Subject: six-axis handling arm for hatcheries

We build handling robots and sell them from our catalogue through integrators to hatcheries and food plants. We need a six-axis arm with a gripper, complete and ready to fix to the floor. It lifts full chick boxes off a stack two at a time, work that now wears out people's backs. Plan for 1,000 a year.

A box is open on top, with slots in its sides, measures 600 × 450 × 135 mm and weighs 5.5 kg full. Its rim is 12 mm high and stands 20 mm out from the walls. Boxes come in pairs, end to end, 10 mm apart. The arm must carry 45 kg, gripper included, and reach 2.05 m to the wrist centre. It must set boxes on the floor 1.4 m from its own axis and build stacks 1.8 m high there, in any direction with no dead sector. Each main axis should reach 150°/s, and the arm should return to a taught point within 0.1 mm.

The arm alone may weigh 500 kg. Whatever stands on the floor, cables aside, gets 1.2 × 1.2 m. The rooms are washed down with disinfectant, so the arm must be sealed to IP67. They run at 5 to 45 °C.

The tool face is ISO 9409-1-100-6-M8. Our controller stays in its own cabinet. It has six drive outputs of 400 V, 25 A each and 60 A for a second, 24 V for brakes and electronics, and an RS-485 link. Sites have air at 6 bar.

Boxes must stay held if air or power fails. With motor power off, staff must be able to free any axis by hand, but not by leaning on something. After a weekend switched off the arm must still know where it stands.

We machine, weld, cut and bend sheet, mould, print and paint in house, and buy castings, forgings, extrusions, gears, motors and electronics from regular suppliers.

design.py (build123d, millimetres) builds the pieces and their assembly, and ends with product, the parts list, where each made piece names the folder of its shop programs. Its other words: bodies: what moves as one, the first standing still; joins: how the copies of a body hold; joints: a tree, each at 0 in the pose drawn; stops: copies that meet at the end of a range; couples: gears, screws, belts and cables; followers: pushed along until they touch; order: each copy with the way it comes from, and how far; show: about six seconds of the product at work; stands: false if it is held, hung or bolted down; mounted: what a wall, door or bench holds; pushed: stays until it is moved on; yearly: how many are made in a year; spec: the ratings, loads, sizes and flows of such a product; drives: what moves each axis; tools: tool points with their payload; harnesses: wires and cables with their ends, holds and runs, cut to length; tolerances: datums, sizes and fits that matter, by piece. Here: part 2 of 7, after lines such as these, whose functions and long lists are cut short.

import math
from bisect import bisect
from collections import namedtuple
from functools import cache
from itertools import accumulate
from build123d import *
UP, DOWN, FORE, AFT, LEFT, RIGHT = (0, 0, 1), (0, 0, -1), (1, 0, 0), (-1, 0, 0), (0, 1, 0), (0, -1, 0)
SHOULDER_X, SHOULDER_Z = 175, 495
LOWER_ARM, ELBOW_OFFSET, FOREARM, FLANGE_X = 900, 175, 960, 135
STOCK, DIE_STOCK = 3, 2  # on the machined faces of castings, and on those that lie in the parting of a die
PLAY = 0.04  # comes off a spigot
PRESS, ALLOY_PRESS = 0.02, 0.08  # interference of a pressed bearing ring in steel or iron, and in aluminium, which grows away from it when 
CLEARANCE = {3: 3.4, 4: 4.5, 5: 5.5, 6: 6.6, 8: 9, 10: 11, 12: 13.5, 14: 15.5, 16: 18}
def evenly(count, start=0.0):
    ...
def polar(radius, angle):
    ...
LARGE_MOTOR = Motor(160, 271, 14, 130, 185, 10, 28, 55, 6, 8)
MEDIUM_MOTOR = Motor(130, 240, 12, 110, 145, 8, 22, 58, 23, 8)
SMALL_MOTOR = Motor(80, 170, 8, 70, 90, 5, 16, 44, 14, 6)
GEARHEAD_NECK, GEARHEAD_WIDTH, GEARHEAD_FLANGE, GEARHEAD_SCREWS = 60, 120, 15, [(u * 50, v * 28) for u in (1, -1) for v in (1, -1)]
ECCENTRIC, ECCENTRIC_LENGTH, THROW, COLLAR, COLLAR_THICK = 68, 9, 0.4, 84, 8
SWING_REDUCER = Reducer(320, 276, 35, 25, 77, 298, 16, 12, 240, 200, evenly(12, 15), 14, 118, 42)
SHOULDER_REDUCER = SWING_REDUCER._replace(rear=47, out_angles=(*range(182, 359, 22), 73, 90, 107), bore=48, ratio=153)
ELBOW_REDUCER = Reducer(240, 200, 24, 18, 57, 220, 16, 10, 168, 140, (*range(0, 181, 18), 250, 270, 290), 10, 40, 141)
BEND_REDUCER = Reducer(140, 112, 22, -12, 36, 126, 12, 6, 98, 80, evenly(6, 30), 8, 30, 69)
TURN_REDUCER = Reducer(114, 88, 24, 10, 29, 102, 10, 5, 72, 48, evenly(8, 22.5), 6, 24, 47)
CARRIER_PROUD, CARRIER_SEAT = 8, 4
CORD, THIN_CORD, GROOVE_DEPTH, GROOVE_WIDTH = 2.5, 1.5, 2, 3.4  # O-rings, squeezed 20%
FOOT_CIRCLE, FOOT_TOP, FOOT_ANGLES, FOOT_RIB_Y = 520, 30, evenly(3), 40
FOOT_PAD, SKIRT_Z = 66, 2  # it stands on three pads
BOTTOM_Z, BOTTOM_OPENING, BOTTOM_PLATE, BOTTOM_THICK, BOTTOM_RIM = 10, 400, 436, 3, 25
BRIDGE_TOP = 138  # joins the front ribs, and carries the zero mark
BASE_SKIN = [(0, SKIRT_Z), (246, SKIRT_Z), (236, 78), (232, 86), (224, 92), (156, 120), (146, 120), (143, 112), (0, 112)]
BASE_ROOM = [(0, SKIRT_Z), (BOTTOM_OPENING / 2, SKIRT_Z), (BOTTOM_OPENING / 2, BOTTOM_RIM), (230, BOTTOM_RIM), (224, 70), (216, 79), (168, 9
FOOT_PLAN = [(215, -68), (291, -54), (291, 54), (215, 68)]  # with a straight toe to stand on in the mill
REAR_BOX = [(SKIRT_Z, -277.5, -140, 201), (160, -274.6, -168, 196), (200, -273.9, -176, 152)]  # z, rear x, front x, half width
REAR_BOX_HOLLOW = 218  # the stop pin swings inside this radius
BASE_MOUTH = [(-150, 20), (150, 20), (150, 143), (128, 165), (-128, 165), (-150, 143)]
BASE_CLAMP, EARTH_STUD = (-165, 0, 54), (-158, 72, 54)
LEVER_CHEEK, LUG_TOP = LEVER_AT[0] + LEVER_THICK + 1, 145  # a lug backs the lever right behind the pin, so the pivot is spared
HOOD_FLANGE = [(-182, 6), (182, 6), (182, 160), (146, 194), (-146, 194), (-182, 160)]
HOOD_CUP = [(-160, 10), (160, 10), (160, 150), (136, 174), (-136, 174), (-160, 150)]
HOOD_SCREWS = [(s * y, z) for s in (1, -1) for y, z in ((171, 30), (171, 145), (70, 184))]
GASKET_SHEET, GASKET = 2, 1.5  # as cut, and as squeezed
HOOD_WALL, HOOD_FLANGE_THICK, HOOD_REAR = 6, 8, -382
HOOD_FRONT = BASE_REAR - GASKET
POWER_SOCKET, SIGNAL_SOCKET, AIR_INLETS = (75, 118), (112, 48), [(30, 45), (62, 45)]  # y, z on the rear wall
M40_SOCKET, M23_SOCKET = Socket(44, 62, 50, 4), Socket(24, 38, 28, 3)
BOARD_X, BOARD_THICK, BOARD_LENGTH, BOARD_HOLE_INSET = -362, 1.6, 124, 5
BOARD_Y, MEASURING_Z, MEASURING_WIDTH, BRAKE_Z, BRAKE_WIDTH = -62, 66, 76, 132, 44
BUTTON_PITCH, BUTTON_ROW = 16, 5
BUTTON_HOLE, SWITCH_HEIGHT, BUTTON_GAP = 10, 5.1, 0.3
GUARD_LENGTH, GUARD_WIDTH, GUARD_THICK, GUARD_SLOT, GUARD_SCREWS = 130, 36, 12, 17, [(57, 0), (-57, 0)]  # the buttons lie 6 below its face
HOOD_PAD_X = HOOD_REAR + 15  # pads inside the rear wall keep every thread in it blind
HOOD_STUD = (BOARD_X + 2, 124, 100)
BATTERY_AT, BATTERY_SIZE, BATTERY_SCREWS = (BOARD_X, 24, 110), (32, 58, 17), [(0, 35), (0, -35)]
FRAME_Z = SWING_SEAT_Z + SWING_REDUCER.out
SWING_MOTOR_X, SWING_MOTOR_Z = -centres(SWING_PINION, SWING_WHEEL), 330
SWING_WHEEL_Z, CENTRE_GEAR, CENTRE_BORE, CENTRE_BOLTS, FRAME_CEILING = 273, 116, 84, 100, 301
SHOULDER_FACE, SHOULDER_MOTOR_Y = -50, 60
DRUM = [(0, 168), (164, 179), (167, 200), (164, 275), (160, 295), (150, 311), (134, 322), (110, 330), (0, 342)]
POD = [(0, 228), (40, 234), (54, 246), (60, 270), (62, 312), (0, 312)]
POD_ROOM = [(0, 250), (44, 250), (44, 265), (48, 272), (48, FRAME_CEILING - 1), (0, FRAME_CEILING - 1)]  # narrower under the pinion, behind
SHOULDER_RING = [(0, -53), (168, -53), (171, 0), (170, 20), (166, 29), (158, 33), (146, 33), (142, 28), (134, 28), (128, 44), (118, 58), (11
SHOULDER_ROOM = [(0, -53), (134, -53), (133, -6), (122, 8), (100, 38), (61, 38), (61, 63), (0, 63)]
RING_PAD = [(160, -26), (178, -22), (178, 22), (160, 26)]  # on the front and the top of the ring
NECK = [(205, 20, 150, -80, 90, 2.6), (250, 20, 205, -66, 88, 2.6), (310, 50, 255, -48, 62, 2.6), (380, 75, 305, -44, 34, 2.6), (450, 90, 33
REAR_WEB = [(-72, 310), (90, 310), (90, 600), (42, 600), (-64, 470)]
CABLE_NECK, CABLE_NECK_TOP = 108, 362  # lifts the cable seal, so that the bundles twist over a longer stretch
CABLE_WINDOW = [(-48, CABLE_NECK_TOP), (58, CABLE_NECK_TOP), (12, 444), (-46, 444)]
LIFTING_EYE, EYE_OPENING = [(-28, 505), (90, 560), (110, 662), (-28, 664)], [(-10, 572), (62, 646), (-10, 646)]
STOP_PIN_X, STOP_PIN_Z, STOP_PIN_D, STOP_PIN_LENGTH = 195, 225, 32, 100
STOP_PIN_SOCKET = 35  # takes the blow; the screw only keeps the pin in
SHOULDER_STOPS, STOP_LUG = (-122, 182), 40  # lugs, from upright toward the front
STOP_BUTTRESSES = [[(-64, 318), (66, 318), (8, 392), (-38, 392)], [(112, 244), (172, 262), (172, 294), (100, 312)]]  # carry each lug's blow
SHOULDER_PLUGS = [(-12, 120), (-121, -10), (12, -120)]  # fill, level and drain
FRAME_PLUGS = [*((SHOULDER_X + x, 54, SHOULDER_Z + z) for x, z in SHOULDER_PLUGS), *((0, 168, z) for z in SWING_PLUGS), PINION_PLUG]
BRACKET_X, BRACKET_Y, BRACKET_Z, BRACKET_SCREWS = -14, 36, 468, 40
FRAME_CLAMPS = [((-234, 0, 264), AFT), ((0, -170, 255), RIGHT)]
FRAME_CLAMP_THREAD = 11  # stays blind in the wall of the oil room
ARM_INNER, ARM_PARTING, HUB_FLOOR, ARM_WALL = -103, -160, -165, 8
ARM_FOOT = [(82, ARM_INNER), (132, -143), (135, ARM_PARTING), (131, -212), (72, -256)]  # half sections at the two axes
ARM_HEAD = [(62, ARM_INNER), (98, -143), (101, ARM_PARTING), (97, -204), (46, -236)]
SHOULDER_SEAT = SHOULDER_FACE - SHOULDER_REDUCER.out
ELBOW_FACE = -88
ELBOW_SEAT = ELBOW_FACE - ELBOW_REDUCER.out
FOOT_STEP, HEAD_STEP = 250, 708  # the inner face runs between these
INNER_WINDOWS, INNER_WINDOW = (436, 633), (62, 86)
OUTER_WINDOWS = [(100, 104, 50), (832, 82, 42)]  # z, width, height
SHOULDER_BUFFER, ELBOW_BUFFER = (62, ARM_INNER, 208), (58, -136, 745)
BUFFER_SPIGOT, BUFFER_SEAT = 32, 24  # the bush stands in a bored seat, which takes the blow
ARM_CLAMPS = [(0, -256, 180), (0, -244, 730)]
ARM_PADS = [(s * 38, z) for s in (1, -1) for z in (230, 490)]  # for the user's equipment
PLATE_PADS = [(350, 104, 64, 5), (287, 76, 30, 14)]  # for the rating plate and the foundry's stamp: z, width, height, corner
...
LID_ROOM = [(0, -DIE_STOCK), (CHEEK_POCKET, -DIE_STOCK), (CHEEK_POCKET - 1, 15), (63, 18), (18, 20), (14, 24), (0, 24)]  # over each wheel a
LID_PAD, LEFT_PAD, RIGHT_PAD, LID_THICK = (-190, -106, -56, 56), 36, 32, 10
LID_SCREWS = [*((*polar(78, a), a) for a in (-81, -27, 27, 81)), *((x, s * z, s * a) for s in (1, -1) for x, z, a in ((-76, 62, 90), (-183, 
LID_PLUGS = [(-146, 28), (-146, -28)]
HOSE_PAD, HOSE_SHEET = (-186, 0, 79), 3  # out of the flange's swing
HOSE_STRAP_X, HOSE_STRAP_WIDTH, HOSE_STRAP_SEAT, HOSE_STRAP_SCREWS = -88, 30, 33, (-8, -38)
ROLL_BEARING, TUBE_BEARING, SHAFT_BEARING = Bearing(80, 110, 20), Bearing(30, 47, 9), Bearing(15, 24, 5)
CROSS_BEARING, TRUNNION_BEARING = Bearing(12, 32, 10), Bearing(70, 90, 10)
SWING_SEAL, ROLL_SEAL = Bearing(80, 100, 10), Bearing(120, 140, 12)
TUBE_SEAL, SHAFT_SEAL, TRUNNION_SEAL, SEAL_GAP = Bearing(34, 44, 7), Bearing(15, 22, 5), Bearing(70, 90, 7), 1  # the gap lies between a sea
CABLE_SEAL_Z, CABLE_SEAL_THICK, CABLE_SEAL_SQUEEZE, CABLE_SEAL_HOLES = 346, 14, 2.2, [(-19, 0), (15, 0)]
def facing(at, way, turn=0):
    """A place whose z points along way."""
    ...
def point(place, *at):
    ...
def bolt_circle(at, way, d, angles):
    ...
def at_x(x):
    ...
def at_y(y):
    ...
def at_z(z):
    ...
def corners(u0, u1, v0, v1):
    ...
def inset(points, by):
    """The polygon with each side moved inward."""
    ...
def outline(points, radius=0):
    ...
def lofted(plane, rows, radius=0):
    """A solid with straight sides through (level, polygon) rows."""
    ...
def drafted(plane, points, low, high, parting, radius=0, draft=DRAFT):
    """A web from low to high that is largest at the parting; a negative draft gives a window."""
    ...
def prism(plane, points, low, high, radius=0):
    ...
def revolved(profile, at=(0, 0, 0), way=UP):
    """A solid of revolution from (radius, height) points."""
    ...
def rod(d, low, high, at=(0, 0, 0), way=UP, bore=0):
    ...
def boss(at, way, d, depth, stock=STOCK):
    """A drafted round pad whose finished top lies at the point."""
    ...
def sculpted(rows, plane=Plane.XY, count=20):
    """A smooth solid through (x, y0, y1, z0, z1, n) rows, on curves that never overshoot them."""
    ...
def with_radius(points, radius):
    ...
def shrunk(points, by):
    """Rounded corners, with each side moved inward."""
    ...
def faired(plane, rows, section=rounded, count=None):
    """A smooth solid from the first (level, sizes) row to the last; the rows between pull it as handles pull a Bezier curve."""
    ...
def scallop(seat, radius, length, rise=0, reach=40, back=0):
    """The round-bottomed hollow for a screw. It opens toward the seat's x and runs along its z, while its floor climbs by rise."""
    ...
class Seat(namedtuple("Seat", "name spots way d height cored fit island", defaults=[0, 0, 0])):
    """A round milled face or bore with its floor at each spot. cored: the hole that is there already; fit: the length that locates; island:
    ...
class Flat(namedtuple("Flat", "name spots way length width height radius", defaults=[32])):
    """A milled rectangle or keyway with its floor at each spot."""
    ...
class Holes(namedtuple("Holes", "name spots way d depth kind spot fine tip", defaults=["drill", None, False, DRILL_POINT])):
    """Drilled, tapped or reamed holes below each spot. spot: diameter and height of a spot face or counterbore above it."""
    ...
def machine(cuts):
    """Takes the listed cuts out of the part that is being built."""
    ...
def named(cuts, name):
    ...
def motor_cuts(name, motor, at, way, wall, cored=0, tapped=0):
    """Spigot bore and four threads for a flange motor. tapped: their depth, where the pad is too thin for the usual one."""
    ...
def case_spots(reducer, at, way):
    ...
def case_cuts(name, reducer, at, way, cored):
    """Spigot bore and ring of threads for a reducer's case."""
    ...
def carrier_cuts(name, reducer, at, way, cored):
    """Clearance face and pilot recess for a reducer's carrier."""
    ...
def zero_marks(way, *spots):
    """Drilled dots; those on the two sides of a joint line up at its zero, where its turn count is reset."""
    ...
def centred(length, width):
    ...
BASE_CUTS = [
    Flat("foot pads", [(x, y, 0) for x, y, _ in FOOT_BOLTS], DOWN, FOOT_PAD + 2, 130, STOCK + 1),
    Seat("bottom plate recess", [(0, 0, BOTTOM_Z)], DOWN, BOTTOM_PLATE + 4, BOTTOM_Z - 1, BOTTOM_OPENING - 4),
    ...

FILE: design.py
@cache
def base_skin():
    with BuildPart() as part:
        add(lofted(at_z, [(z, corners(rear, front, -half, half)) for z, rear, front, half in REAR_BOX], 8))
        add(revolved([(0, 60), (REAR_BOX_HOLLOW - 3, 60), (REAR_BOX_HOLLOW + 3, 210), (0, 210)]), mode=Mode.SUBTRACT)
        add(revolved(BASE_SKIN))
        add([drafted(at_z, corners(-224, -174, -60, 60), 90, LUG_TOP, 90, 5), drafted(at_z, corners(-190, -152, -17, 17), 102, 132, 102, 5)])
        add(drafted(at_z, corners(198, 221, -FOOT_RIB_Y, FOOT_RIB_Y), 88, BRIDGE_TOP, 88, 3))
        for angle in FOOT_ANGLES:  # each foot stands between two ribs; the front pair is taller
            add(Rot(0, 0, angle) * drafted(at_z, FOOT_PLAN, SKIRT_Z, FOOT_TOP + STOCK, SKIRT_Z, 10, 4))
            add(Rot(0, 0, angle) * Pos(FOOT_CIRCLE / 2, 0) * drafted(at_z, centred(48, FOOT_PAD), -STOCK, SKIRT_Z, SKIRT_Z, 22))
            for y in (FOOT_RIB_Y, -FOOT_RIB_Y):
                ridge = (104, corners(196, 226, y - 5, y + 5)) if angle else (142, corners(200, 222, y - 5, y + 5))
                add(Rot(0, 0, angle) * lofted(at_z, [(FOOT_TOP, corners(185, 284, y - 9, y + 9)), ridge], 4))
        rib = lofted(at_z, [(92, corners(148, 212, -9, 9)), (128, corners(150, 176, -6, 6))], 4)
        add([Rot(0, 0, a + b) * rib for a in FOOT_ANGLES for b in (28, 49, 71, 92) if a != 120])
    return part.part


@cache
def base_room():
    with BuildPart() as part:
        add(lofted(at_z, [(z, corners(-254, -150, -half, half)) for z, half in ((14, 188), (152, 184), (186, 146))], 8))
        add(rod(464, 0, BOTTOM_RIM), mode=Mode.SUBTRACT)
        add(rod(2 * REAR_BOX_HOLLOW + 26, 72, 200), mode=Mode.SUBTRACT)
        add(prism(at_y, [(-140, -10), (-152, -10), (-192, 200), (-140, 200)], -200, 200), mode=Mode.SUBTRACT)
        add(prism(at_x, BASE_MOUTH, -290, -240, 10))
        add(revolved(BASE_ROOM))
        add([boss(at, DOWN, 34, 55) for at in (BASE_CLAMP, EARTH_STUD)], mode=Mode.SUBTRACT)
    return part.part


@cache
def make_base():
    with BuildPart() as part:
        add(base_skin())
        add(base_room(), mode=Mode.SUBTRACT)
        machine(BASE_CUTS)
    return part.part


def board_holes(width):
    return [(u * (BOARD_LENGTH / 2 - BOARD_HOLE_INSET), v * (width / 2 - BOARD_HOLE_INSET)) for u in (-1, 0, 1) for v in (-1, 1)]


def resolver_nets(n):
    return ["EXC_P", "EXC_N", f"SIN{n}", "MID", f"COS{n}", "MID", "SCREEN"]


SENSOR_NETS = ["SENSOR_24V", "JAWS_OPEN", "GND", "JAWS_SHUT"]


def socket_cuts(name, socket, at):
    return [Seat(f"{name} bore", [(HOOD_PAD_X + 1, *at)], AFT, socket.d + 1, HOOD_PAD_X - HOOD_REAR + 2),
            Holes(f"{name} threads", [(HOOD_REAR, at[0] + y, at[1] + z) for y, z in centred(socket.screws, socket.screws)], AFT, socket.screw, 2 * socket.screw + 1.5, "tap")]


BOARD_POSTS = [(BOARD_X, BOARD_Y + y, z0 + z) for z0, width in ((MEASURING_Z, MEASURING_WIDTH), (BRAKE_Z, BRAKE_WIDTH)) for y, z in board_holes(width)]
BOARD_POSTS += [(BOARD_X, BATTERY_AT[1] + y, BATTERY_AT[2] + z) for y, z in BATTERY_SCREWS]
BUTTONS = [((k - 2.5) * BUTTON_PITCH, BUTTON_ROW) for k in range(6)]
GUARD_AT = (HOOD_REAR, BOARD_Y, BRAKE_Z + BUTTON_ROW)
HOOD_CUTS = [
    Flat("joint face", [(HOOD_FRONT, 0, 100)], FORE, 400, 224, 2 * STOCK),
    Holes("board threads", BOARD_POSTS, FORE, 3, 8, "tap", (16, STOCK + 1)),
    Holes("earth thread", [HOOD_STUD], FORE, 6, 13, "tap", (20, STOCK + 1)),
    Flat("socket face", [(HOOD_REAR, 0, 92)], AFT, 340, 190, STOCK + 1),
    *socket_cuts("power socket", M40_SOCKET, POWER_SOCKET),
    *socket_cuts("signal socket", M23_SOCKET, SIGNAL_SOCKET),
    Holes("air threads", [(HOOD_REAR, y, z) for y, z in AIR_INLETS], AFT, 12, 12, "tap", fine=True),
    Holes("button holes", [(HOOD_REAR, BOARD_Y + y, BRAKE_Z + z) for y, z in BUTTONS], AFT, BUTTON_HOLE, 9),
    Holes("guard threads", [point(facing(GUARD_AT, AFT), *at, 0) for at in GUARD_SCREWS], AFT, 4, 9.5, "tap"),
    Holes("screw holes", [(HOOD_FRONT, y, z) for y, z in HOOD_SCREWS], FORE, CLEARANCE[6], HOOD_FLANGE_THICK + 1)]


def hood_cup(wall):
    rear = HOOD_REAR - STOCK + (wall + STOCK + 2 if wall else 0)
    return lofted(at_x, [(rear, inset(HOOD_CUP, wall + 10)), (rear + 8, inset(HOOD_CUP, wall + 4)), (HOOD_FRONT + STOCK, inset(HOOD_CUP, wall))], 18 - wall)


@cache
def hood_skin():
    with BuildPart() as part:
        add(drafted(at_x, HOOD_FLANGE, HOOD_FRONT - HOOD_FLANGE_THICK, HOOD_FRONT + STOCK, HOOD_FRONT + STOCK, 10))
        add(hood_cup(0))
    return part.part


@cache
def hood_room():
    with BuildPart() as part:
        add(hood_cup(HOOD_WALL))
        add([boss(HOOD_STUD, FORE, 16, 18), *(boss(at, FORE, 9, 16) for at in BOARD_POSTS)], mode=Mode.SUBTRACT)
        add([Pos(0, *at) * drafted(at_x, centred(socket.flange + 8, socket.flange + 8), HOOD_REAR, HOOD_PAD_X, HOOD_REAR, 8)
             for socket, at in ((M40_SOCKET, POWER_SOCKET), (M23_SOCKET, SIGNAL_SOCKET))], mode=Mode.SUBTRACT)
        add([boss((HOOD_PAD_X, y, z), FORE, 16, 10, 0) for _, y, z in named(HOOD_CUTS, "guard threads").spots], mode=Mode.SUBTRACT)
    return part.part


@cache
def make_connector_housing():
    with BuildPart() as part:
        add(hood_skin())
        add(hood_room(), mode=Mode.SUBTRACT)
        machine(HOOD_CUTS)
    return part.part


# ================================================================ turning frame
SHOULDER_CASE, SHOULDER_MOTOR = (SHOULDER_X, SHOULDER_FACE, SHOULDER_Z), (SHOULDER_X, SHOULDER_MOTOR_Y, SHOULDER_Z)
SWING_MOTOR, STOP_PIN_AT = (SWING_MOTOR_X, 0, SWING_MOTOR_Z), (STOP_PIN_X, 0, STOP_PIN_Z)
STOP_PIN_FLOOR = (STOP_PIN_X, 0, STOP_PIN_Z + STOP_PIN_SOCKET)
BRACKET_PADS = [(BRACKET_X + s * BRACKET_SCREWS / 2, BRACKET_Y, BRACKET_Z) for s in (1, -1)]
SEAL_FLOOR = FRAME_CEILING + 13
CABLE_SEAL_WAY = CABLE_NECK_TOP + CABLE_SEAL_THICK + 4  # the seal comes in sideways under this height
CALIBRATION_PADS = [(SHOULDER_X + x, 38, SHOULDER_Z + z) for x, z in (polar(155, a) for a in (90, 142))]
FRAME_CUTS = [
    Seat("swing reducer face", [(0, 0, FRAME_Z)], DOWN, 340, 8, 260),
    *case_cuts("swing reducer", SWING_REDUCER, (0, 0, FRAME_Z), DOWN, 266),
    Seat("seal face", [(0, 0, FRAME_CEILING + 2)], DOWN, 116, STOCK, 74),
    Seat("seal bore", [(0, 0, SEAL_FLOOR)], DOWN, SWING_SEAL.outside, 12, 74, 11),
    Seat("cable seal bore", [(0, 0, CABLE_SEAL_WAY)], DOWN, CENTRE_BORE, CABLE_SEAL_WAY - SEAL_FLOOR + 1, 74),
    Seat("stop pin face", [STOP_PIN_AT], DOWN, 54, STOCK + 3),
    Seat("stop pin socket", [STOP_PIN_FLOOR], DOWN, STOP_PIN_D, STOP_PIN_SOCKET + 1, 0, STOP_PIN_SOCKET),
    Holes("stop pin thread", [STOP_PIN_FLOOR], DOWN, 12, 19, "tap"),
    Seat("shoulder reducer face", [SHOULDER_CASE], RIGHT, 342, STOCK + 3, 260),
    *case_cuts("shoulder reducer", SHOULDER_REDUCER, SHOULDER_CASE, RIGHT, 262),
    Holes("side clamp thread", [FRAME_CLAMPS[1][0]], RIGHT, 6, FRAME_CLAMP_THREAD, "tap", (44, STOCK + 1)),
    Seat("shoulder motor face", [SHOULDER_MOTOR], LEFT, 240, STOCK + 1, 118),
    *motor_cuts("shoulder motor", LARGE_MOTOR, SHOULDER_MOTOR, LEFT, 24, 120),
    Holes("oil plug threads", FRAME_PLUGS, LEFT, 12, 36, "tap", (24, STOCK + 5), fine=True),
    Holes("shoulder oil ways", FRAME_PLUGS[:len(SHOULDER_PLUGS)], LEFT, 10, 55),  # right through the sloping wall
    Holes("bracket threads", BRACKET_PADS, LEFT, 6, 16, "tap", (26, STOCK + 1)),
    Flat("swing motor face", [(SWING_MOTOR_X - 2, 0, SWING_MOTOR_Z)], UP, 164, 190, 8),
    *motor_cuts("swing motor", MEDIUM_MOTOR, SWING_MOTOR, UP, 8, tapped=18),
    Seat("pinion way", [(SWING_MOTOR_X, 0, FRAME_CEILING - 2)], UP, 92, 24),
    zero_marks(FORE, (STOP_PIN_X + 26, 0, STOP_PIN_Z + 8)),
    zero_marks(LEFT, CALIBRATION_PADS[0]),
    Holes("calibration thread", CALIBRATION_PADS[1:], LEFT, 8, 12, "tap"),
    Holes("rear clamp thread", [FRAME_CLAMPS[0][0]], AFT, 6, FRAME_CLAMP_THREAD, "tap", (44, STOCK + 3))]


def shoulder_stop(angle):
    up, ahead = polar(math.hypot(SHOULDER_BUFFER[0], SHOULDER_BUFFER[2]), angle)
    return SHOULDER_X + ahead, ARM_INNER + 5, SHOULDER_Z + up


@cache
def frame_skin():
    with BuildPart() as part:
        add(drafted(at_y, LIFTING_EYE, -10, 10, 0, 24, 8))
        add(drafted(at_y, EYE_OPENING, -11, 11, 0, 10, -8), mode=Mode.SUBTRACT)
        add(revolved(SHOULDER_RING, (SHOULDER_X, 0, SHOULDER_Z), LEFT))
        add(drafted(at_y, REAR_WEB, -46, 14, 0, 20))
        add(Rot(0, 0, 45) * revolved(DRUM))
        add(sculpted(NECK, Plane((0, 0, 0), x_dir=UP, z_dir=LEFT), 10))
        add(revolved(POD, (SWING_MOTOR_X, 0, 0)))
        add(drafted(at_y, corners(SWING_MOTOR_X - 70, SWING_MOTOR_X + 72, 302, SWING_MOTOR_Z + 5), -67, 67, 0, 4))
        add(revolved([(0, -5), (23, -2), (26, 1), (28, 64), (0, 66)], STOP_PIN_AT))
        add(revolved([(0, -14), (20, -14), (17, 2), (0, 4)], *FRAME_CLAMPS[0]))
        add(boss(*FRAME_CLAMPS[1], 34, 14))
        add([boss(shoulder_stop(a), RIGHT, STOP_LUG, 60, 0) for a in SHOULDER_STOPS])
        add([drafted(at_y, points, ARM_INNER + 7, -36, -36, 8) for points in STOP_BUTTRESSES])
        add(revolved([(0, 320), (CABLE_NECK / 2, 320), (CABLE_NECK / 2, CABLE_NECK_TOP + 2), (0, CABLE_NECK_TOP + 4)]))
        add([boss(at, LEFT, 30, 28) for at in FRAME_PLUGS] + [boss(at, LEFT, 20, 30) for at in BRACKET_PADS])
        add([boss(at, LEFT, 24, 20, 0) for at in CALIBRATION_PADS])
        add([Pos(SHOULDER_X, 0, SHOULDER_Z) * Rot(0, a, 0) * drafted(at_y, RING_PAD, -22, 24, 0, 4) for a in (0, -90)])
    return part.part


@cache
def swing_room():
    with BuildPart() as part:
        add(revolved([(0, 160), (134, 160), (134, 222), (149, 236), (148, 280), (138, FRAME_CEILING), (38, FRAME_CEILING), (38, CABLE_NECK_TOP + 8), (0, CABLE_NECK_TOP + 8)]))
        add(revolved(POD_ROOM, (SWING_MOTOR_X, 0, 0)))
        add(lofted(at_z, [(268, corners(110, 168, -34, 48)), (296, corners(72, 218, -30, 40)), (324, corners(78, 232, -26, 30))], 18))
        add(rod(52, 0, 68, STOP_PIN_AT), mode=Mode.SUBTRACT)
        add(drafted(at_y, CABLE_WINDOW, -34, 60, 0, 14))
    return part.part


def shoulder_room():
    return revolved(SHOULDER_ROOM, (SHOULDER_X, 0, SHOULDER_Z), LEFT)


@cache
def make_turning_frame():
    with BuildPart() as part:
        add(frame_skin())
        add(swing_room(), mode=Mode.SUBTRACT)
        add(shoulder_room(), mode=Mode.SUBTRACT)
        machine(FRAME_CUTS)
    return part.part


# ================================================================ lower arm
def both_sides(at):
    return [(s * at[0], *at[1:]) for s in (1, -1)]


def arm_section(z, wall=0, inner=ARM_INNER):
    """The chamfered box section at a height; with a wall, the room inside it, which ends at y = inner."""
    half = [tuple(a + (b - a) * z / LOWER_ARM for a, b in zip(p, q)) for p, q in zip(ARM_FOOT, ARM_HEAD)]
    points = inset(half + [(-x, y) for x, y in half[::-1]], wall)
    return [(x, min(y, inner - 3 * min(k, 9 - k))) for k, (x, y) in enumerate(points)]


EQUIPMENT_PADS = [(x, arm_section(z)[4][1] - 6, z) for x, z in ARM_PADS]
BUFFER_PADS = both_sides(SHOULDER_BUFFER) + both_sides(ELBOW_BUFFER)
BUFFER_FLOORS = [(x, y - BUFFER_SEAT, z) for x, y, z in BUFFER_PADS]
ARM_CUTS = [
    *carrier_cuts("shoulder carrier", SHOULDER_REDUCER, (0, SHOULDER_SEAT, 0), LEFT, 130),
    *carrier_cuts("elbow carrier", ELBOW_REDUCER, (0, ELBOW_SEAT, LOWER_ARM), LEFT, 0),
    Seat("buffer seats", BUFFER_FLOORS, LEFT, BUFFER_SPIGOT, BUFFER_SEAT + 1, 0, BUFFER_SEAT),
    Holes("buffer threads", BUFFER_FLOORS, LEFT, 10, 16, "tap"),
    Holes("shoulder carrier holes", bolt_circle((0, HUB_FLOOR, 0), RIGHT, SHOULDER_REDUCER.out_bolts, SHOULDER_REDUCER.out_angles), RIGHT, CLEARANCE[14], 39, spot=(23, 6)),
    Holes("elbow carrier holes", bolt_circle((0, HUB_FLOOR, LOWER_ARM), RIGHT, ELBOW_REDUCER.out_bolts, ELBOW_REDUCER.out_angles), RIGHT, CLEARANCE[10], 21, spot=(18, 6)),
    zero_marks(LEFT, (0, ARM_INNER + 4, 200), (0, *ELBOW_BUFFER[1:])),
    Holes("calibration thread", [(0, ARM_INNER + 4, 230)], LEFT, 8, 12, "tap"),
    *(Holes("hub hole", [(0, arm_section(z)[4][1], z)], RIGHT, d, 14) for z, d in HUB_HOLES),
    Holes("drain hole", [ARM_DRAIN], DOWN, 8, 16),
    Holes("equipment threads", EQUIPMENT_PADS, RIGHT, 8, 17, "tap"),
    Holes("clamp threads", ARM_CLAMPS, RIGHT, 6, 16, "tap")]


def arm_windows(reach):
    """The four core windows, standing out of the arm by reach."""
    def window(z, width, height, low, high, parting):
        return drafted(at_y, corners(-width / 2, width / 2, z - height / 2, z + height / 2), low, high, parting, min(width, height) * 0.4)
    return ([window(z, *INNER_WINDOW, ARM_INNER - 14, ARM_INNER + reach, ARM_INNER - 14) for z in INNER_WINDOWS]
            + [window(z, width, height, arm_section(z)[4][1] - reach, -215, -215) for z, width, height in OUTER_WINDOWS])


@cache
def arm_skin():
    floor = HUB_FLOOR - 2
    with BuildPart() as foot_pocket:
        add(revolved([(76, floor), (150, floor), (150, -270), (68, -270)], way=LEFT))
        add(prism(at_x, [(floor, 12), (-270, 18), (-270, 200), (floor, 200)], -200, 200), mode=Mode.SUBTRACT)
    with BuildPart() as head_pocket:
        add(revolved([(50, floor), (86, floor), (90, -250), (43, -250)], (0, 0, LOWER_ARM), LEFT))
        add(prism(at_x, [(floor, LOWER_ARM - 14), (-250, LOWER_ARM - 20), (-250, 700), (floor, 700)], -200, 200), mode=Mode.SUBTRACT)
    with BuildPart() as part:
        add(lofted(at_z, [(z, arm_section(z)) for z in (0, LOWER_ARM)], 14))
        for z, way in ((0, LEFT), (LOWER_ARM, RIGHT)):  # the section runs round each hub
            half = (at_z(z) * outline(arm_section(z), 14)).split(Plane.YZ)
            revolve(half, Axis((0, 0, z), way), 180)
        for seat, step, end in ((SHOULDER_SEAT, FOOT_STEP, -200), (ELBOW_SEAT, HEAD_STEP, LOWER_ARM + 200)):
            face = seat + CARRIER_SEAT + 2
            add(prism(at_x, [(face, end), (face, step + math.copysign(8, end)), (ARM_INNER + 1, step), (ARM_INNER + 1, end)], -200, 200), mode=Mode.SUBTRACT)
        add([foot_pocket.part, head_pocket.part], mode=Mode.SUBTRACT)
        add(revolved([(0, -152), (66, -152), (80, -115), (0, -115)], way=LEFT), mode=Mode.SUBTRACT)
        add([boss(at, LEFT, 50, at[1] - ARM_PARTING - 14, 0) for at in BUFFER_PADS])
        add(drafted(at_y, [(-14, 184), (14, 184), (30, FOOT_STEP + 4), (-30, FOOT_STEP + 4)], -125, ARM_INNER + 4, -125, 8, 6))  # calibration pad
        add([boss(at, RIGHT, 36, 9, 0) for at in ARM_CLAMPS])
        add([boss(at, RIGHT, 20, 10, 0) for at in EQUIPMENT_PADS] + [boss((0, *ELBOW_BUFFER[1:]), LEFT, 24, 6, 0)])
        add([Pos(0, 0, z) * drafted(at_y, centred(width, height), ARM_INNER - 1, ARM_INNER + 2, ARM_INNER - 1, corner, 10) for z, width, height, corner in PLATE_PADS])
    return part.part


@cache
def arm_room():
    floor = HUB_FLOOR - 2
    with BuildPart() as part:
        stations = [(26, floor), (128, floor), (165, -130), (FOOT_STEP, -130), (FOOT_STEP + 25, ARM_INNER), (HEAD_STEP - 35, ARM_INNER),
                    (HEAD_STEP, -148), (790, -148), (812, floor), (LOWER_ARM - 28, floor)]
        add(lofted(at_z, [(z, arm_section(z, ARM_WALL, inner)) for z, inner in stations]))
        add([rod(d, depth, floor - 1, (0, 0, z), LEFT) for d, depth, z in ((120, -245, 0), (68, -226, LOWER_ARM))])
        add(arm_windows(2))
        add([revolved([(0, -26), (10, -26), (23, -4), (24, BUFFER_SEAT), (0, BUFFER_SEAT)], at, LEFT) for at in BUFFER_FLOORS], mode=Mode.SUBTRACT)
    return part.part


@cache
def make_lower_arm():
    with BuildPart() as part:
        add(arm_skin())
        add(arm_room(), mode=Mode.SUBTRACT)
        machine(ARM_CUTS)
    return part.part


# ================================================================ elbow housing, cover and nose
def on_forearm_axis(x, spots):
    return [(x, y, z + ELBOW_OFFSET) for y, z, *_ in spots]


ELBOW_CASE, ELBOW_MOTOR = (0, ELBOW_FACE, 0), (0, ELBOW_MOTOR_Y, 0)
WRIST_MOTORS = dict(zip(("roll", "bend", "turn"), on_forearm_axis(MOTOR_WALL, (ROLL_MOTOR, BEND_MOTOR, TURN_MOTOR))))
ELBOW_CUTS = [
    Seat("elbow reducer face", [ELBOW_CASE], RIGHT, 250, STOCK + 1, 180),
    *case_cuts("elbow reducer", ELBOW_REDUCER, ELBOW_CASE, RIGHT, 186),
    Holes("calibration thread", [ELBOW_EAR], RIGHT, 8, 16, "tap"),
    Holes("equipment threads", ELBOW_PADS, RIGHT, 8, 11, "tap"),
    zero_marks(DOWN, (0, ELBOW_SIDE, -122)),
    Flat("elbow motor face", [ELBOW_MOTOR], LEFT, 170, 170, STOCK + 1),
    Flat("upper rim", [(-26, RIM_Y, 222)], LEFT, 310, 290, STOCK + 1),
    Flat("rear rim", [(-125, RIM_Y, 0)], LEFT, 100, 300, STOCK + 1),
    Flat("lower rim", [(-26, RIM_Y, -120)], LEFT, 310, 90, STOCK + 1),
    *motor_cuts("elbow motor", MEDIUM_MOTOR, ELBOW_MOTOR, LEFT, 30, 104),
    Holes("rim threads", [(x, RIM_Y, z) for x, z, _ in RIM_SCREWS + TOP_SCREWS], LEFT, 6, 13, "tap"),
    Holes("oil plug threads", ELBOW_PLUGS, LEFT, 12, 21, "tap", (22, STOCK + 1), fine=True),
    Flat("motor wall", [(MOTOR_WALL, 95, 108)], AFT, 250, 470, 9),
    Flat("motor wall, top", [(MOTOR_WALL, 0, 222)], AFT, 100, 290, 40),
    Flat("motor wall, bottom", [(MOTOR_WALL, 0, -132)], AFT, 100, 130, 40),
    Seat("eccentric bush seat", on_forearm_axis(MOTOR_WALL + ECCENTRIC_LENGTH + 0.2, [ECCENTRIC_AT]), AFT, ECCENTRIC, ECCENTRIC_LENGTH + 1, 0, ECCENTRIC_LENGTH + 0.2),
    Seat("roll gearbox way", on_forearm_axis(GEAR_FLOOR + 1, [ECCENTRIC_AT]), AFT, GEARHEAD_NECK + 3, 5),
    Holes("roll gearbox threads", on_forearm_axis(MOTOR_WALL, [(ROLL_MOTOR[0] + y, ROLL_MOTOR[1] + z) for y, z in GEARHEAD_SCREWS]), AFT, 8, 17, "tap"),
    *motor_cuts("bend motor", SMALL_MOTOR, WRIST_MOTORS["bend"], AFT, GEAR_FLOOR - MOTOR_WALL + 1),
    motor_cuts("turn motor", SMALL_MOTOR, WRIST_MOTORS["turn"], AFT, 0)[1],
    Holes("ear threads", [(MOTOR_WALL, y, z) for y, z in EAR_SCREWS], AFT, 6, 13, "tap"),
    Flat("nose face", [(NOSE_REAR, 25, 182)], FORE, 280, 296, 7),
    Seat("turn motor spigot bore", on_forearm_axis(MOTOR_WALL - 1, [TURN_MOTOR]), FORE, SMALL_MOTOR.spigot, 14, 0, 13),
    Seat("room for the shaft screw", [(GEAR_FLOOR - 5, 0, ELBOW_OFFSET)], FORE, 26, 6),
    Holes("nose threads", on_forearm_axis(NOSE_REAR, NOSE_SCREWS), FORE, 8, 18, "tap"),
    Holes("nose dowel holes", on_forearm_axis(NOSE_REAR, NOSE_DOWELS), FORE, 8, 11, "ream"),
    Holes("gland threads", [(LOBE_FACE, y, z) for y, z in GLANDS], FORE, 25, 24, "tap", (38, 8), fine=True),
    Holes("air and lamp threads", [(LOBE_FACE, y, z) for y, z in (*AIR_OUTLETS, LAMP_GLAND, SENSOR_OUTLET)], FORE, 12, 24, "tap", (22, 8), fine=True),
    Holes("lobe holes", [(LOBE_FACE - 1, y, z) for y, z in LOBE_SCREWS], FORE, CLEARANCE[6], 20, spot=(13, 7))]

def elbow_shells(wall=0):
    """The cover's upper shell and its lobe; with a wall, the room in each."""
    upper, lobe = (faired(at_y, [(y - wall * (k > 1), shrunk(points, wall)) for k, (y, points) in enumerate(rows)], count=14) for rows in (COVER_ROWS, LOBE_ROWS))
    return upper, lobe - Pos(0, -1.1 * wall) * prism(at_z, LOBE_CHAMFER, -150, 250)


def cover_ear(y, z, rear, front):
    """A round ear on the side face, between two (x, radius) ends."""
    return faired(at_x, [(x, [(y + 2 * r, z, r), (y - 10, z + (2 * r + 10) / math.sqrt(3), 1), (y - 10, z - (2 * r + 10) / math.sqrt(3), 1)]) for x, r in (rear, front)])


def side_pocket():
    plan = [(130, 112), (64, 112), (0, 130), (-66, 110), (-102, 74), (-132, 104), (-126, 195), (-92, 282), (-40, 298), (40, 298), (60, 312), (130, 312)]
    return drafted(at_y, plan, ELBOW_WEB, ELBOW_PARTING, ELBOW_PARTING, 6, 4)


@cache
def elbow_skin():
    with BuildPart() as front:
        add([elbow_shells()[1], Pos(0, 0, ELBOW_OFFSET) * faired(at_x, GEAR_CASE)])
        add([cover_ear(y, z, (MOTOR_WALL - 6, 8), (MOTOR_WALL + 20, 6.5)) for y, z in EAR_SCREWS])
        face = NOSE_REAR + DIE_STOCK
        add([prism(at_z, plan, -200, 400) for plan in (CAST_WALL, [(face + 1, ELBOW_PARTING + 55), (face - 1, ELBOW_PARTING - 55), (face + 1, ELBOW_PARTING - 55)])], mode=Mode.SUBTRACT)
    with BuildPart() as part:
        add(faired(at_y, [(y, shrunk(SIDE_PLATE, by)) for y, by in ((ELBOW_PARTING, -0.5), (ELBOW_SIDE + 12, 0.2), (ELBOW_SIDE + 2, 3), (ELBOW_SIDE, 13))]))
        add(prism(at_z, [(141, ELBOW_SIDE - 3), (161, ELBOW_SIDE + 17), (161, ELBOW_SIDE - 3)], -150, 350), mode=Mode.SUBTRACT)
        add([revolved([(0, ELBOW_WEB - 8), (7, ELBOW_WEB - 8), (9, ELBOW_WEB - 4), (10, ELBOW_PARTING), (0, ELBOW_PARTING)], (x, 0, z), LEFT) for x, z, _ in RIM_EARS])
        add(revolved([(0, ELBOW_FACE - STOCK), (121.5, ELBOW_FACE - STOCK), (123, ELBOW_PARTING), (0, ELBOW_PARTING)], way=LEFT))
        add(drafted(at_y, centred(142, 142), RIM_Y, ELBOW_MOTOR_Y + 1, RIM_Y, 20))
        add(front.part)
        add(drafted(at_y, ELBOW_STOP, ELBOW_BUFFER[1] + 4, ELBOW_PARTING, ELBOW_PARTING, 18))
        add(lofted(at_y, STOP_GUSSET, 3))
        add(drafted(at_y, inset(ELBOW_STOP, 14), ELBOW_BUFFER[1], ELBOW_SIDE + 3, ELBOW_BUFFER[1], 7), mode=Mode.SUBTRACT)
        add(boss((146, ELBOW_WEB + 6, 80), LEFT, 18, 17, 0), mode=Mode.SUBTRACT)
        floor = ELBOW_FACE + ELBOW_REDUCER.rear + 1
        add(revolved([(0, -100), (99.3, -100), (98.6, floor), (53.5, floor), (53, ELBOW_PARTING), (54, -20), (0, -20)], way=LEFT), mode=Mode.SUBTRACT)
        add([boss(ELBOW_EAR, RIGHT, 24, 26, 0), *(boss(at, RIGHT, 22, 8, 0) for at in ELBOW_PADS)])  # the first is for the calibration tool
    return part.part


@cache
def gear_room():
    front, joint = GEAR_CASE[-1]
    with BuildPart() as part:
        add(faired(at_x, [(GEAR_FLOOR, GEAR_ROOM), (front, shrunk(joint, 11))]))
        add([revolved([(0, GEAR_FLOOR - 1), (10.4, GEAR_FLOOR - 1), (9, front + 1), (0, front + 1)], (0, y, z), FORE) for y, z, *_ in NOSE_SCREWS + NOSE_DOWELS], mode=Mode.SUBTRACT)
        spots = [(ROLL_MOTOR[0] + y, ROLL_MOTOR[1] + z) for y, z in GEARHEAD_SCREWS]
        add([boss((GEAR_FLOOR + 12, y, z), FORE, 18, 13, 0) for y, z in spots if math.hypot(y, z) > 70], mode=Mode.SUBTRACT)
    return Pos(0, 0, ELBOW_OFFSET) * part.part


@cache
def make_elbow_housing():
    with BuildPart() as part:
        add(elbow_skin())
        add([gear_room(), side_pocket()], mode=Mode.SUBTRACT)
        machine(ELBOW_CUTS)
    return part.part


COVER_RIM, COVER_FRONT = RIM_Y + FOAM_GAP, MOTOR_WALL - FOAM_GAP
COVER_CUTS = [
    Flat("rim face", [(0, COVER_RIM, 110)], RIGHT, 340, 490, STOCK + 1),
    Holes("rim holes", [(x, COVER_RIM + RIM_EAR, z) for x, z, _ in RIM_SCREWS + TOP_SCREWS], LEFT, CLEARANCE[6], RIM_EAR + 1),
    Flat("front face", [(COVER_FRONT, 80, 110)], FORE, 290, 470, STOCK + 1),
    Holes("ear holes", [(COVER_FRONT, y, z) for y, z in EAR_SCREWS], FORE, CLEARANCE[6], EAR_THICK + 1),
    Holes("lobe threads", [(COVER_FRONT, y, z) for y, z in LOBE_SCREWS], FORE, 6, EAR_THICK + 3, "tap")]


def cover_scallops(wall=0):
    """The hollows in which the cover's screws sit; with a wall, what stands behind them."""
    rim = [scallop(facing((x, COVER_RIM + ear, z), LEFT, -angle), 6.5 + wall, 260 - ear, back=ear + 5 if wall else 0)
           for screws, ear in ((RIM_SCREWS, RIM_EAR), (TOP_SCREWS, TOP_EAR)) for x, z, angle in screws]
    return rim + [scallop(facing((COVER_FRONT - EAR_THICK, y, z), AFT) * Rot(0, lean, 0), 10 + wall, length, rise, 60, EAR_THICK + 5 if wall else 0)
                  for spots, length, rise, lean in ((EAR_SCREWS, 40, 6, 0), (LOBE_SCREWS, 84, 52, 1.5)) for y, z in spots]


@cache
def cover_skin():
    with BuildPart() as part:
        add(elbow_shells())
        add([boss((x, COVER_RIM + RIM_EAR, z), LEFT, 19, RIM_EAR + DIE_STOCK, 0) for x, z, _ in RIM_EARS])
        add(cover_scallops(), mode=Mode.SUBTRACT)
        add([revolved([(0, RIM_EAR), (5.5, RIM_EAR), (6.3, TOP_EAR + 1), (0, TOP_EAR + 1)], (x, COVER_RIM, z), LEFT) for x, z, _ in TOP_SCREWS], mode=Mode.SUBTRACT)
        add([cover_ear(y, z, (COVER_FRONT - EAR_THICK, 7), (COVER_FRONT + 5, 8)) for y, z in EAR_SCREWS])
        split(bisect_by=at_x(COVER_FRONT + DIE_STOCK), keep=Keep.BOTTOM)
    return part.part


@cache
def cover_room():
    with BuildPart() as part:
        add(elbow_shells(COVER_WALL))
        add(cover_scallops(COVER_WALL - 1), mode=Mode.SUBTRACT)
        split(bisect_by=at_x(COVER_FRONT + DIE_STOCK), keep=Keep.BOTTOM)
    return part.part


@cache
def make_elbow_cover():
    with BuildPart() as part:
        add(cover_skin())
        add(cover_room(), mode=Mode.SUBTRACT)
        machine(COVER_CUTS)
    return part.part


NOSE_CUTS = [
    Flat("joint face", [(NOSE_REAR, 25, 16)], AFT, 280, 290, 2 * STOCK),
    Seat("rear bearing seat", [(ROLL_BEARINGS[0] + ROLL_BEARING.width, 0, 0)], AFT, ROLL_BEARING.outside - ALLOY_PRESS, 28, 96, 27),
    Seat("room for the pinion screw", [(NOSE_REAR + 6, *ROLL_MOTOR)], AFT, 24, 7),
    Holes("dowel holes", [(NOSE_REAR, y, z) for y, z in NOSE_DOWELS], AFT, 8, 10, "ream"),
    Seat("front face", [(NOSE_FRONT, 0, 0)], FORE, 170, STOCK + 1, 96),
    Seat("seal bore", [(NOSE_FRONT - ROLL_SEAL.width, 0, 0)], FORE, ROLL_SEAL.outside, 13, 96, 12),
    Seat("flange room", [(ROLL_BEARINGS[1] + ROLL_BEARING.width, 0, 0)], FORE, 126, 14, 96),
    Seat("front bearing seat", [(ROLL_BEARINGS[1], 0, 0)], FORE, ROLL_BEARING.outside - ALLOY_PRESS, 21, 96, 20),
    zero_marks(UP, (NOSE_FRONT - 7, 0, 79)),
    Holes("screw holes", [(NOSE_FLANGE, y, z) for y, z, _ in NOSE_SCREWS], FORE, CLEARANCE[8], 16, spot=(15, STOCK + 1)),
    Holes("oil plug threads", [(NOSE_PLUG_X, y, z) for y, z, _ in NOSE_PLUGS], FORE, 12, NOSE_PLUG_X - NOSE_REAR + 4, "tap", (22, STOCK + 1), fine=True),
    Holes("lamp threads", [(LAMP_PAD, y, z) for y, z in LAMP_SCREWS], FORE, 5, 11, "tap")]


@cache
def nose_skin():
    def neck(r):
        return with_radius([polar(r / math.cos(math.pi / 8), a) for a in evenly(8, 202.5)], r - 2)
    joint = GEAR_CASE[-1][1]
    levels = (NOSE_REAR - STOCK, *NOSE_HANDLES, NOSE_FRONT + STOCK)
    with BuildPart() as part:
        add(faired(at_x, list(zip(levels, (joint, shrunk(joint, 4), NOSE_SHOULDER, neck(NOSE_NECK), neck(NOSE_RADIUS))))))
        add([scallop(facing((x + STOCK, y, z), FORE, angle), radius, 90)
             for x, radius, spots in ((NOSE_FLANGE, 8.5, NOSE_SCREWS), (NOSE_PLUG_X, 12, NOSE_PLUGS)) for y, z, angle in spots], mode=Mode.SUBTRACT)
        add(drafted(at_x, corners(113, 144, 77, 109), NOSE_REAR + 4, LAMP_PAD, NOSE_REAR + 4, 10))
    return part.part


def nose_room():
    return revolved(NOSE_ROOM, way=FORE)


@cache
def make_elbow_nose():
    with BuildPart() as part:
        add(nose_skin())
        add(nose_room(), mode=Mode.SUBTRACT)
        machine(NOSE_CUTS)
    return part.part


# ================================================================ forearm
FOREARM_CUTS = [
    Seat("wrist face and spigot", [(WRIST_SEAM, 0, 0)], FORE, 270, 12, 0, 5, WRIST_SPIGOT - PLAY),
    Seat("bearing seat", [(WRIST_SEAM + 4 - TUBE_BEARING.width, 0, 0)], FORE, TUBE_BEARING.outside - PRESS, 11, 36, 10),  # 1 to spare: the rear bearing locates the tube
    Seat("seal bore", [(WRIST_SEAM + 4 - TUBE_BEARING.width - SEAL_GAP - TUBE_SEAL.width, 0, 0)], FORE, TUBE_SEAL.outside, 9, 36, SEAL_GAP + TUBE_SEAL.width),
    Holes("wrist threads", [(WRIST_SEAM, y, z) for y, z in WRIST_SCREWS], FORE, 8, 17, "tap"),
    Seat("spindle face", [(FOREARM_REAR, 0, 0)], AFT, 170, 8, 46),
    Seat("spindle pilot", [(FOREARM_REAR + 6, 0, 0)], AFT, 60, 7, 46, 6),
    zero_marks(UP, (FOREARM_REAR + 7, 0, 73)),
    Holes("spindle threads", bolt_circle((FOREARM_REAR, 0, 0), AFT, SPINDLE_BOLTS, evenly(12, 15)), AFT, 8, 17, "tap")]


@cache
def forearm_skin():
    rear, front = FOREARM_REAR - STOCK, WRIST_SEAM + 5 + STOCK
    with BuildPart() as part:
        add(sculpted(FOREARM_ROWS, count=28))
        add(prism(at_y, [(rear, -90), (front, -90), (front + 2, 0), (front, 90), (rear, 90), (rear - 2, 0)], -130, 130), mode=Mode.INTERSECT)
    return part.part


@cache
def forearm_room():
    with BuildPart() as part:
        add(sculpted(FOREARM_ROOM))
        add([rod(50, FOREARM_REAR - 8, 380, way=FORE), rod(40, 730, WRIST_SEAM + 12, way=FORE)])
    return part.part


@cache
def make_forearm():
    with BuildPart() as part:
        add(forearm_skin())
        add(forearm_room(), mode=Mode.SUBTRACT)
        machine(FOREARM_CUTS)
    return part.part


# ================================================================ wrist
CARTRIDGE_SEATS = [((CROSS_X, LEFT_FLOOR, 0), LEFT), ((0, LEFT_FLOOR, 0), LEFT), ((CROSS_X, RIGHT_FLOOR, 0), RIGHT)]


def cartridge_cuts(name, at, way, depth):
    return [Seat(f"{name} face", [at], way, 98, STOCK + 1, 60),
            Seat(f"{name} bore", [point(facing(at, way), 0, 0, -depth)], way, CARTRIDGE, depth + 1, 60, depth),
            Holes(f"{name} threads", bolt_circle(at, way, CARTRIDGE_BOLTS, evenly(4, 45)), way, 5, 14, "tap")]


FORK_CUTS = [
    Flat("left face", [(-60, FORK_LEFT - GASKET, 0)], LEFT, 320, 190, STOCK + 1),
    *cartridge_cuts("turn cartridge", *CARTRIDGE_SEATS[0], 48),
    *cartridge_cuts("trunnion", *CARTRIDGE_SEATS[1], 13),
    Holes("left lid threads", [(x, FORK_LEFT - GASKET, z) for x, z, _ in LID_SCREWS], LEFT, 4, 10, "tap"),
    Holes("left oil ways", [(x, LEFT_FLOOR + DIE_STOCK, z) for x, z in OIL_WAYS], LEFT, 10, 14),
    Flat("right face", [(-60, FORK_RIGHT + GASKET, 0)], RIGHT, 320, 190, STOCK + 1),
    *cartridge_cuts("bend cartridge", *CARTRIDGE_SEATS[2], 74),
    Seat("bend reducer room", [(0, BEND_FACE, 0)], RIGHT, BEND_REDUCER.flange + 2, BEND_FACE - FORK_RIGHT, 100),
    Seat("bend reducer bore", [(0, -FORK_GAP + 1, 0)], RIGHT, BEND_REDUCER.body, 14, 100, 13),
    Holes("bend reducer threads", case_spots(BEND_REDUCER, (0, BEND_FACE, 0), RIGHT), RIGHT, 6, 14, "tap"),
    Holes("right lid threads", [(x, FORK_RIGHT + GASKET, z) for x, z, _ in LID_SCREWS], RIGHT, 4, 10, "tap"),
    Holes("right oil ways", [(x, BEND_FACE - DIE_STOCK, z) for x, z in OIL_WAYS], RIGHT, 10, 14),
    Seat("rear face", [(FORK_REAR, 0, 0)], AFT, 300, 2 * STOCK + 1, 72),
    Seat("pilot", [(FORK_REAR + 5 + GROOVE_DEPTH, 0, 0)], AFT, WRIST_SPIGOT, 8, 72, 7),  # an O-ring lies on its floor
    Holes("screw holes", [(FORK_SCREW_X, y, z) for y, z in WRIST_SCREWS], FORE, CLEARANCE[8], FORK_SCREW_X - FORK_REAR + 1, spot=(15, STOCK)),
    zero_marks(UP, (0, FORK_GAP + 6, 86)),
    Holes("hose block thread", [HOSE_PAD], UP, 6, 14, "tap", (50, 4))]


def cheek_plan(sizes):
    """The wrist's side view."""
    radius, half, rear, corner = sizes
    drum, body = radius + WAIST_RADIUS, half + WAIST_RADIUS
    x = (drum ** 2 - body ** 2 + CROSS_X ** 2) / (2 * CROSS_X)
    hollow, cross = Vector(x, math.sqrt(drum ** 2 - x ** 2)), Vector(CROSS_X, 0)
    upper = [hollow * radius / drum, hollow - (0, WAIST_RADIUS), cross + (hollow - cross) * half / body]
    sides = []
    for s in (1, -1):
        waist = [(p.X, s * p.Y) for p in upper]
        sides.append([Edge.make_three_point_arc(*waist), Edge.make_tangent_arc((CROSS_X, s * half), FORE, waist[-1]), Edge.make_line((CROSS_X, s * half), (rear + corner, s * half)),
                      Edge.make_tangent_arc((rear + corner, s * half), AFT, (rear, s * (half - corner)))])
    front = Edge.make_three_point_arc(sides[1][0] @ 0, (radius, 0), sides[0][0] @ 0)
    return Wire([front, *sides[0], Edge.make_line(sides[0][-1] @ 1, sides[1][-1] @ 1), *sides[1][::-1]])


def gear_pocket(profile, at=(0, 0, 0), way=UP):
    """The room for a pair of cheek wheels, from its half section about each."""
    (_, mouth), (_, floor) = profile[0], profile[3]
    with BuildPart() as part:
        add([revolved(profile, (x, 0, 0)) for x in (0, CROSS_X)])
        add(drafted(at_z, corners(CROSS_X + 30, -30, -POCKET_WAIST, POCKET_WAIST), mouth, floor, mouth, draft=4))
    return facing(at, way) * part.part


@cache
def fork_skin():
    with BuildPart() as part:
        for face, floor, way in ((FORK_LEFT - GASKET + DIE_STOCK, LEFT_FLOOR + DIE_STOCK, RIGHT), (FORK_RIGHT + GASKET - DIE_STOCK, BEND_FACE - DIE_STOCK, LEFT)):
            deep = abs(face - floor)
            add(faired(at_y, [(share * face, cheek) for share, cheek in FORK_ROWS], cheek_plan))
            add(gear_pocket([(0, 0), (CHEEK_POCKET, 0), (CHEEK_POCKET - 1, deep), (0, deep)], (0, face, 0), way), mode=Mode.SUBTRACT)
        add(boss((CROSS_X, RIGHT_FLOOR, 0), RIGHT, 95, BEND_FACE - RIGHT_FLOOR, DIE_STOCK))
        add(Pos(*HOSE_PAD) * drafted(at_y, corners(-13, 15, -12, DIE_STOCK), -18, 18, 0, 1.5))
    return part.part


@cache
def fork_throat():
    with BuildPart() as part:
        add(prism(at_y, FORK_THROAT, -FORK_GAP, FORK_GAP, 10))
        add([rod(62, 0, LEFT_FLOOR + DIE_STOCK, way=LEFT), rod(104, 0, DIE_STOCK - BEND_FACE, way=RIGHT)])
        add([prism(at_x, corners(-52, 52, z - 9, z + 9), FORK_SCREW_X + 1.5, -100, 8) for z in {z for _, z in WRIST_SCREWS}])
    return part.part


@cache
def fork_room():
    with BuildPart() as part:
        add(prism(at_y, FORK_ROOM, -FORK_GAP - 2, FORK_GAP + 2, 6))
        add([rod(94, inner, 100, (CROSS_X, 0, 0), way) for inner, way in ((CARTRIDGE_START - 2, LEFT), (CARTRIDGE_START - 2 - LEFT_FLOOR - RIGHT_FLOOR, RIGHT))], mode=Mode.SUBTRACT)
        add([prism(at_y, [(x, s * z) for x, z in FORK_POCKET], *span, 5) for s in (1, -1) for span in ((58, FORK_GAP + 2), (-58, BEND_FACE + 4))])
        add(rod(62, RIGHT_FLOOR - DIE_STOCK, LEFT_FLOOR + DIE_STOCK, (CROSS_X, 0, 0), LEFT))
        add(rod(76, FORK_REAR - 10, CROSS_X - 14, way=FORE))
    return part.part


@cache
def make_wrist_fork():
    with BuildPart() as part:
        add(fork_skin())
        add(fork_throat(), mode=Mode.SUBTRACT)
        add(fork_room(), mode=Mode.SUBTRACT)
        machine(FORK_CUTS)
    return part.part


LID_CUTS = [Flat("joint face", [(-60, 0, 0)], DOWN, 320, 190, STOCK + 1),
            Holes("screw holes", [(x, y, LID_THICK) for x, y, _ in LID_SCREWS], UP, CLEARANCE[4], LID_THICK + 1)]
LEFT_LID_CUTS = [*LID_CUTS, Holes("strap threads", [(HOSE_STRAP_X, -z, HOSE_STRAP_SEAT) for z in HOSE_STRAP_SCREWS], UP, 5, 8, "tap", (18, 2))]
RIGHT_LID_CUTS = [*LID_CUTS, Holes("oil plug threads", [(x, y, RIGHT_PAD - 2) for x, y in LID_PLUGS], UP, 12, 15, "tap", (22, 3), fine=True)]


def lid_skin(pad, bosses=()):
    """A domed wrist cover, with two round steps over the bend axis and a pad over the cross shaft."""
    plan = with_radius(corners(*LID_PAD), 24)
    with BuildPart() as part:
        add(faired(at_z, LID_ROWS, cheek_plan))
        add([revolved(LID_CROWN), faired(at_z, [(z, shrunk(plan, by)) for z, by in ((16, 0), (pad - 1, 2), (pad, 10))])])
        add([boss(at, UP, 15, 12, 1) for at in bosses])
        add([scallop(facing((x, y, LID_THICK), UP, angle), 4.5, 30) for x, y, angle in LID_SCREWS], mode=Mode.SUBTRACT)
    return part.part


@cache
def make_left_wrist_cover():
    with BuildPart() as part:
        add(lid_skin(LEFT_PAD, LEFT_LID_CUTS[-1].spots))
        add(gear_pocket(LID_ROOM), mode=Mode.SUBTRACT)
        machine(LEFT_LID_CUTS)
    return part.part


@cache
def make_right_wrist_cover():
    with BuildPart() as part:
        add(lid_skin(RIGHT_PAD))
        add(gear_pocket(LID_ROOM), mode=Mode.SUBTRACT)
        machine(RIGHT_LID_CUTS)
    return part.part


TILT_CUTS = [
    Seat("reducer room", [(0, BEND_SEAT - CARRIER_SEAT, 0)], RIGHT, BEND_REDUCER.body + 6, 17),
    Seat("carrier pilot", [(0, BEND_SEAT, 0)], RIGHT, BEND_REDUCER.carrier, CARRIER_SEAT + 1, 0, CARRIER_SEAT),
    Holes("carrier threads", bolt_circle((0, BEND_SEAT, 0), RIGHT, BEND_REDUCER.out_bolts, BEND_REDUCER.out_angles), RIGHT, 8, 15, "tap"),
    Seat("trunnion face", [(0, TRUNNION_FACE, 0)], LEFT, TRUNNION_COLLAR + 4, STOCK + 1, 56),
    Seat("trunnion bearing seat", [(0, CARTRIDGE_START, 0)], LEFT, TRUNNION_BEARING.outside - PRESS, TRUNNION_FACE - CARTRIDGE_START + 1, 56, TRUNNION_FACE - CARTRIDGE_START),
    Seat("trunnion room", [(0, CARTRIDGE_START - 2, 0)], LEFT, 84, 3, 56),
    zero_marks(UP, (0, TILT_HALF - 20, TILT_RADIUS - 2), (TURN_FACE - 6, 0, TILT_NOSE)),
    Seat("nose face", [(TURN_FACE, 0, 0)], FORE, 126, 9, 50),
    Holes("oil plug thread", [TILT_PLUG], UP, 12, 16, "tap", (22, 7), fine=True),
    *case_cuts("turn reducer", TURN_REDUCER, (TURN_FACE, 0, 0), FORE, 50)]


@cache
def tilt_skin():
    half = [(TILT_RADIUS - 3, TILT_HALF), (0, TILT_HALF)]
    with BuildPart() as part:
        add(Rot(0, 180, 0) * revolved([*((r, -y) for r, y in half[::-1]), (TILT_RADIUS, 0), *half], way=LEFT))
        fillet(part.edges().filter_by(GeomType.CIRCLE).sort_by(SortBy.RADIUS)[:2], 12)
        add(revolved([(0, 0), (TILT_NOSE, 0), (TILT_NOSE, TURN_FACE + 2), (0, TURN_FACE + 8)], way=FORE))
        add(boss((0, TRUNNION_FACE, 0), LEFT, TRUNNION_COLLAR, 4))
    return part.part


@cache
def tilt_room():
    with BuildPart() as part:
        add(revolved([(0, -26), (28, -26), (34, -18), (54, -16), (62, -12), (62, 28), (30, 36), (30, TRUNNION_FACE + STOCK), (0, TRUNNION_FACE + STOCK)], way=LEFT))
        add(rod(54, 0, TURN_FACE + 10, way=FORE))
    return part.part


@cache
def make_tilting_housing():
    with BuildPart() as part:
        add(tilt_skin())
        add(tilt_room(), mode=Mode.SUBTRACT)
        machine(TILT_CUTS)
    return part.part
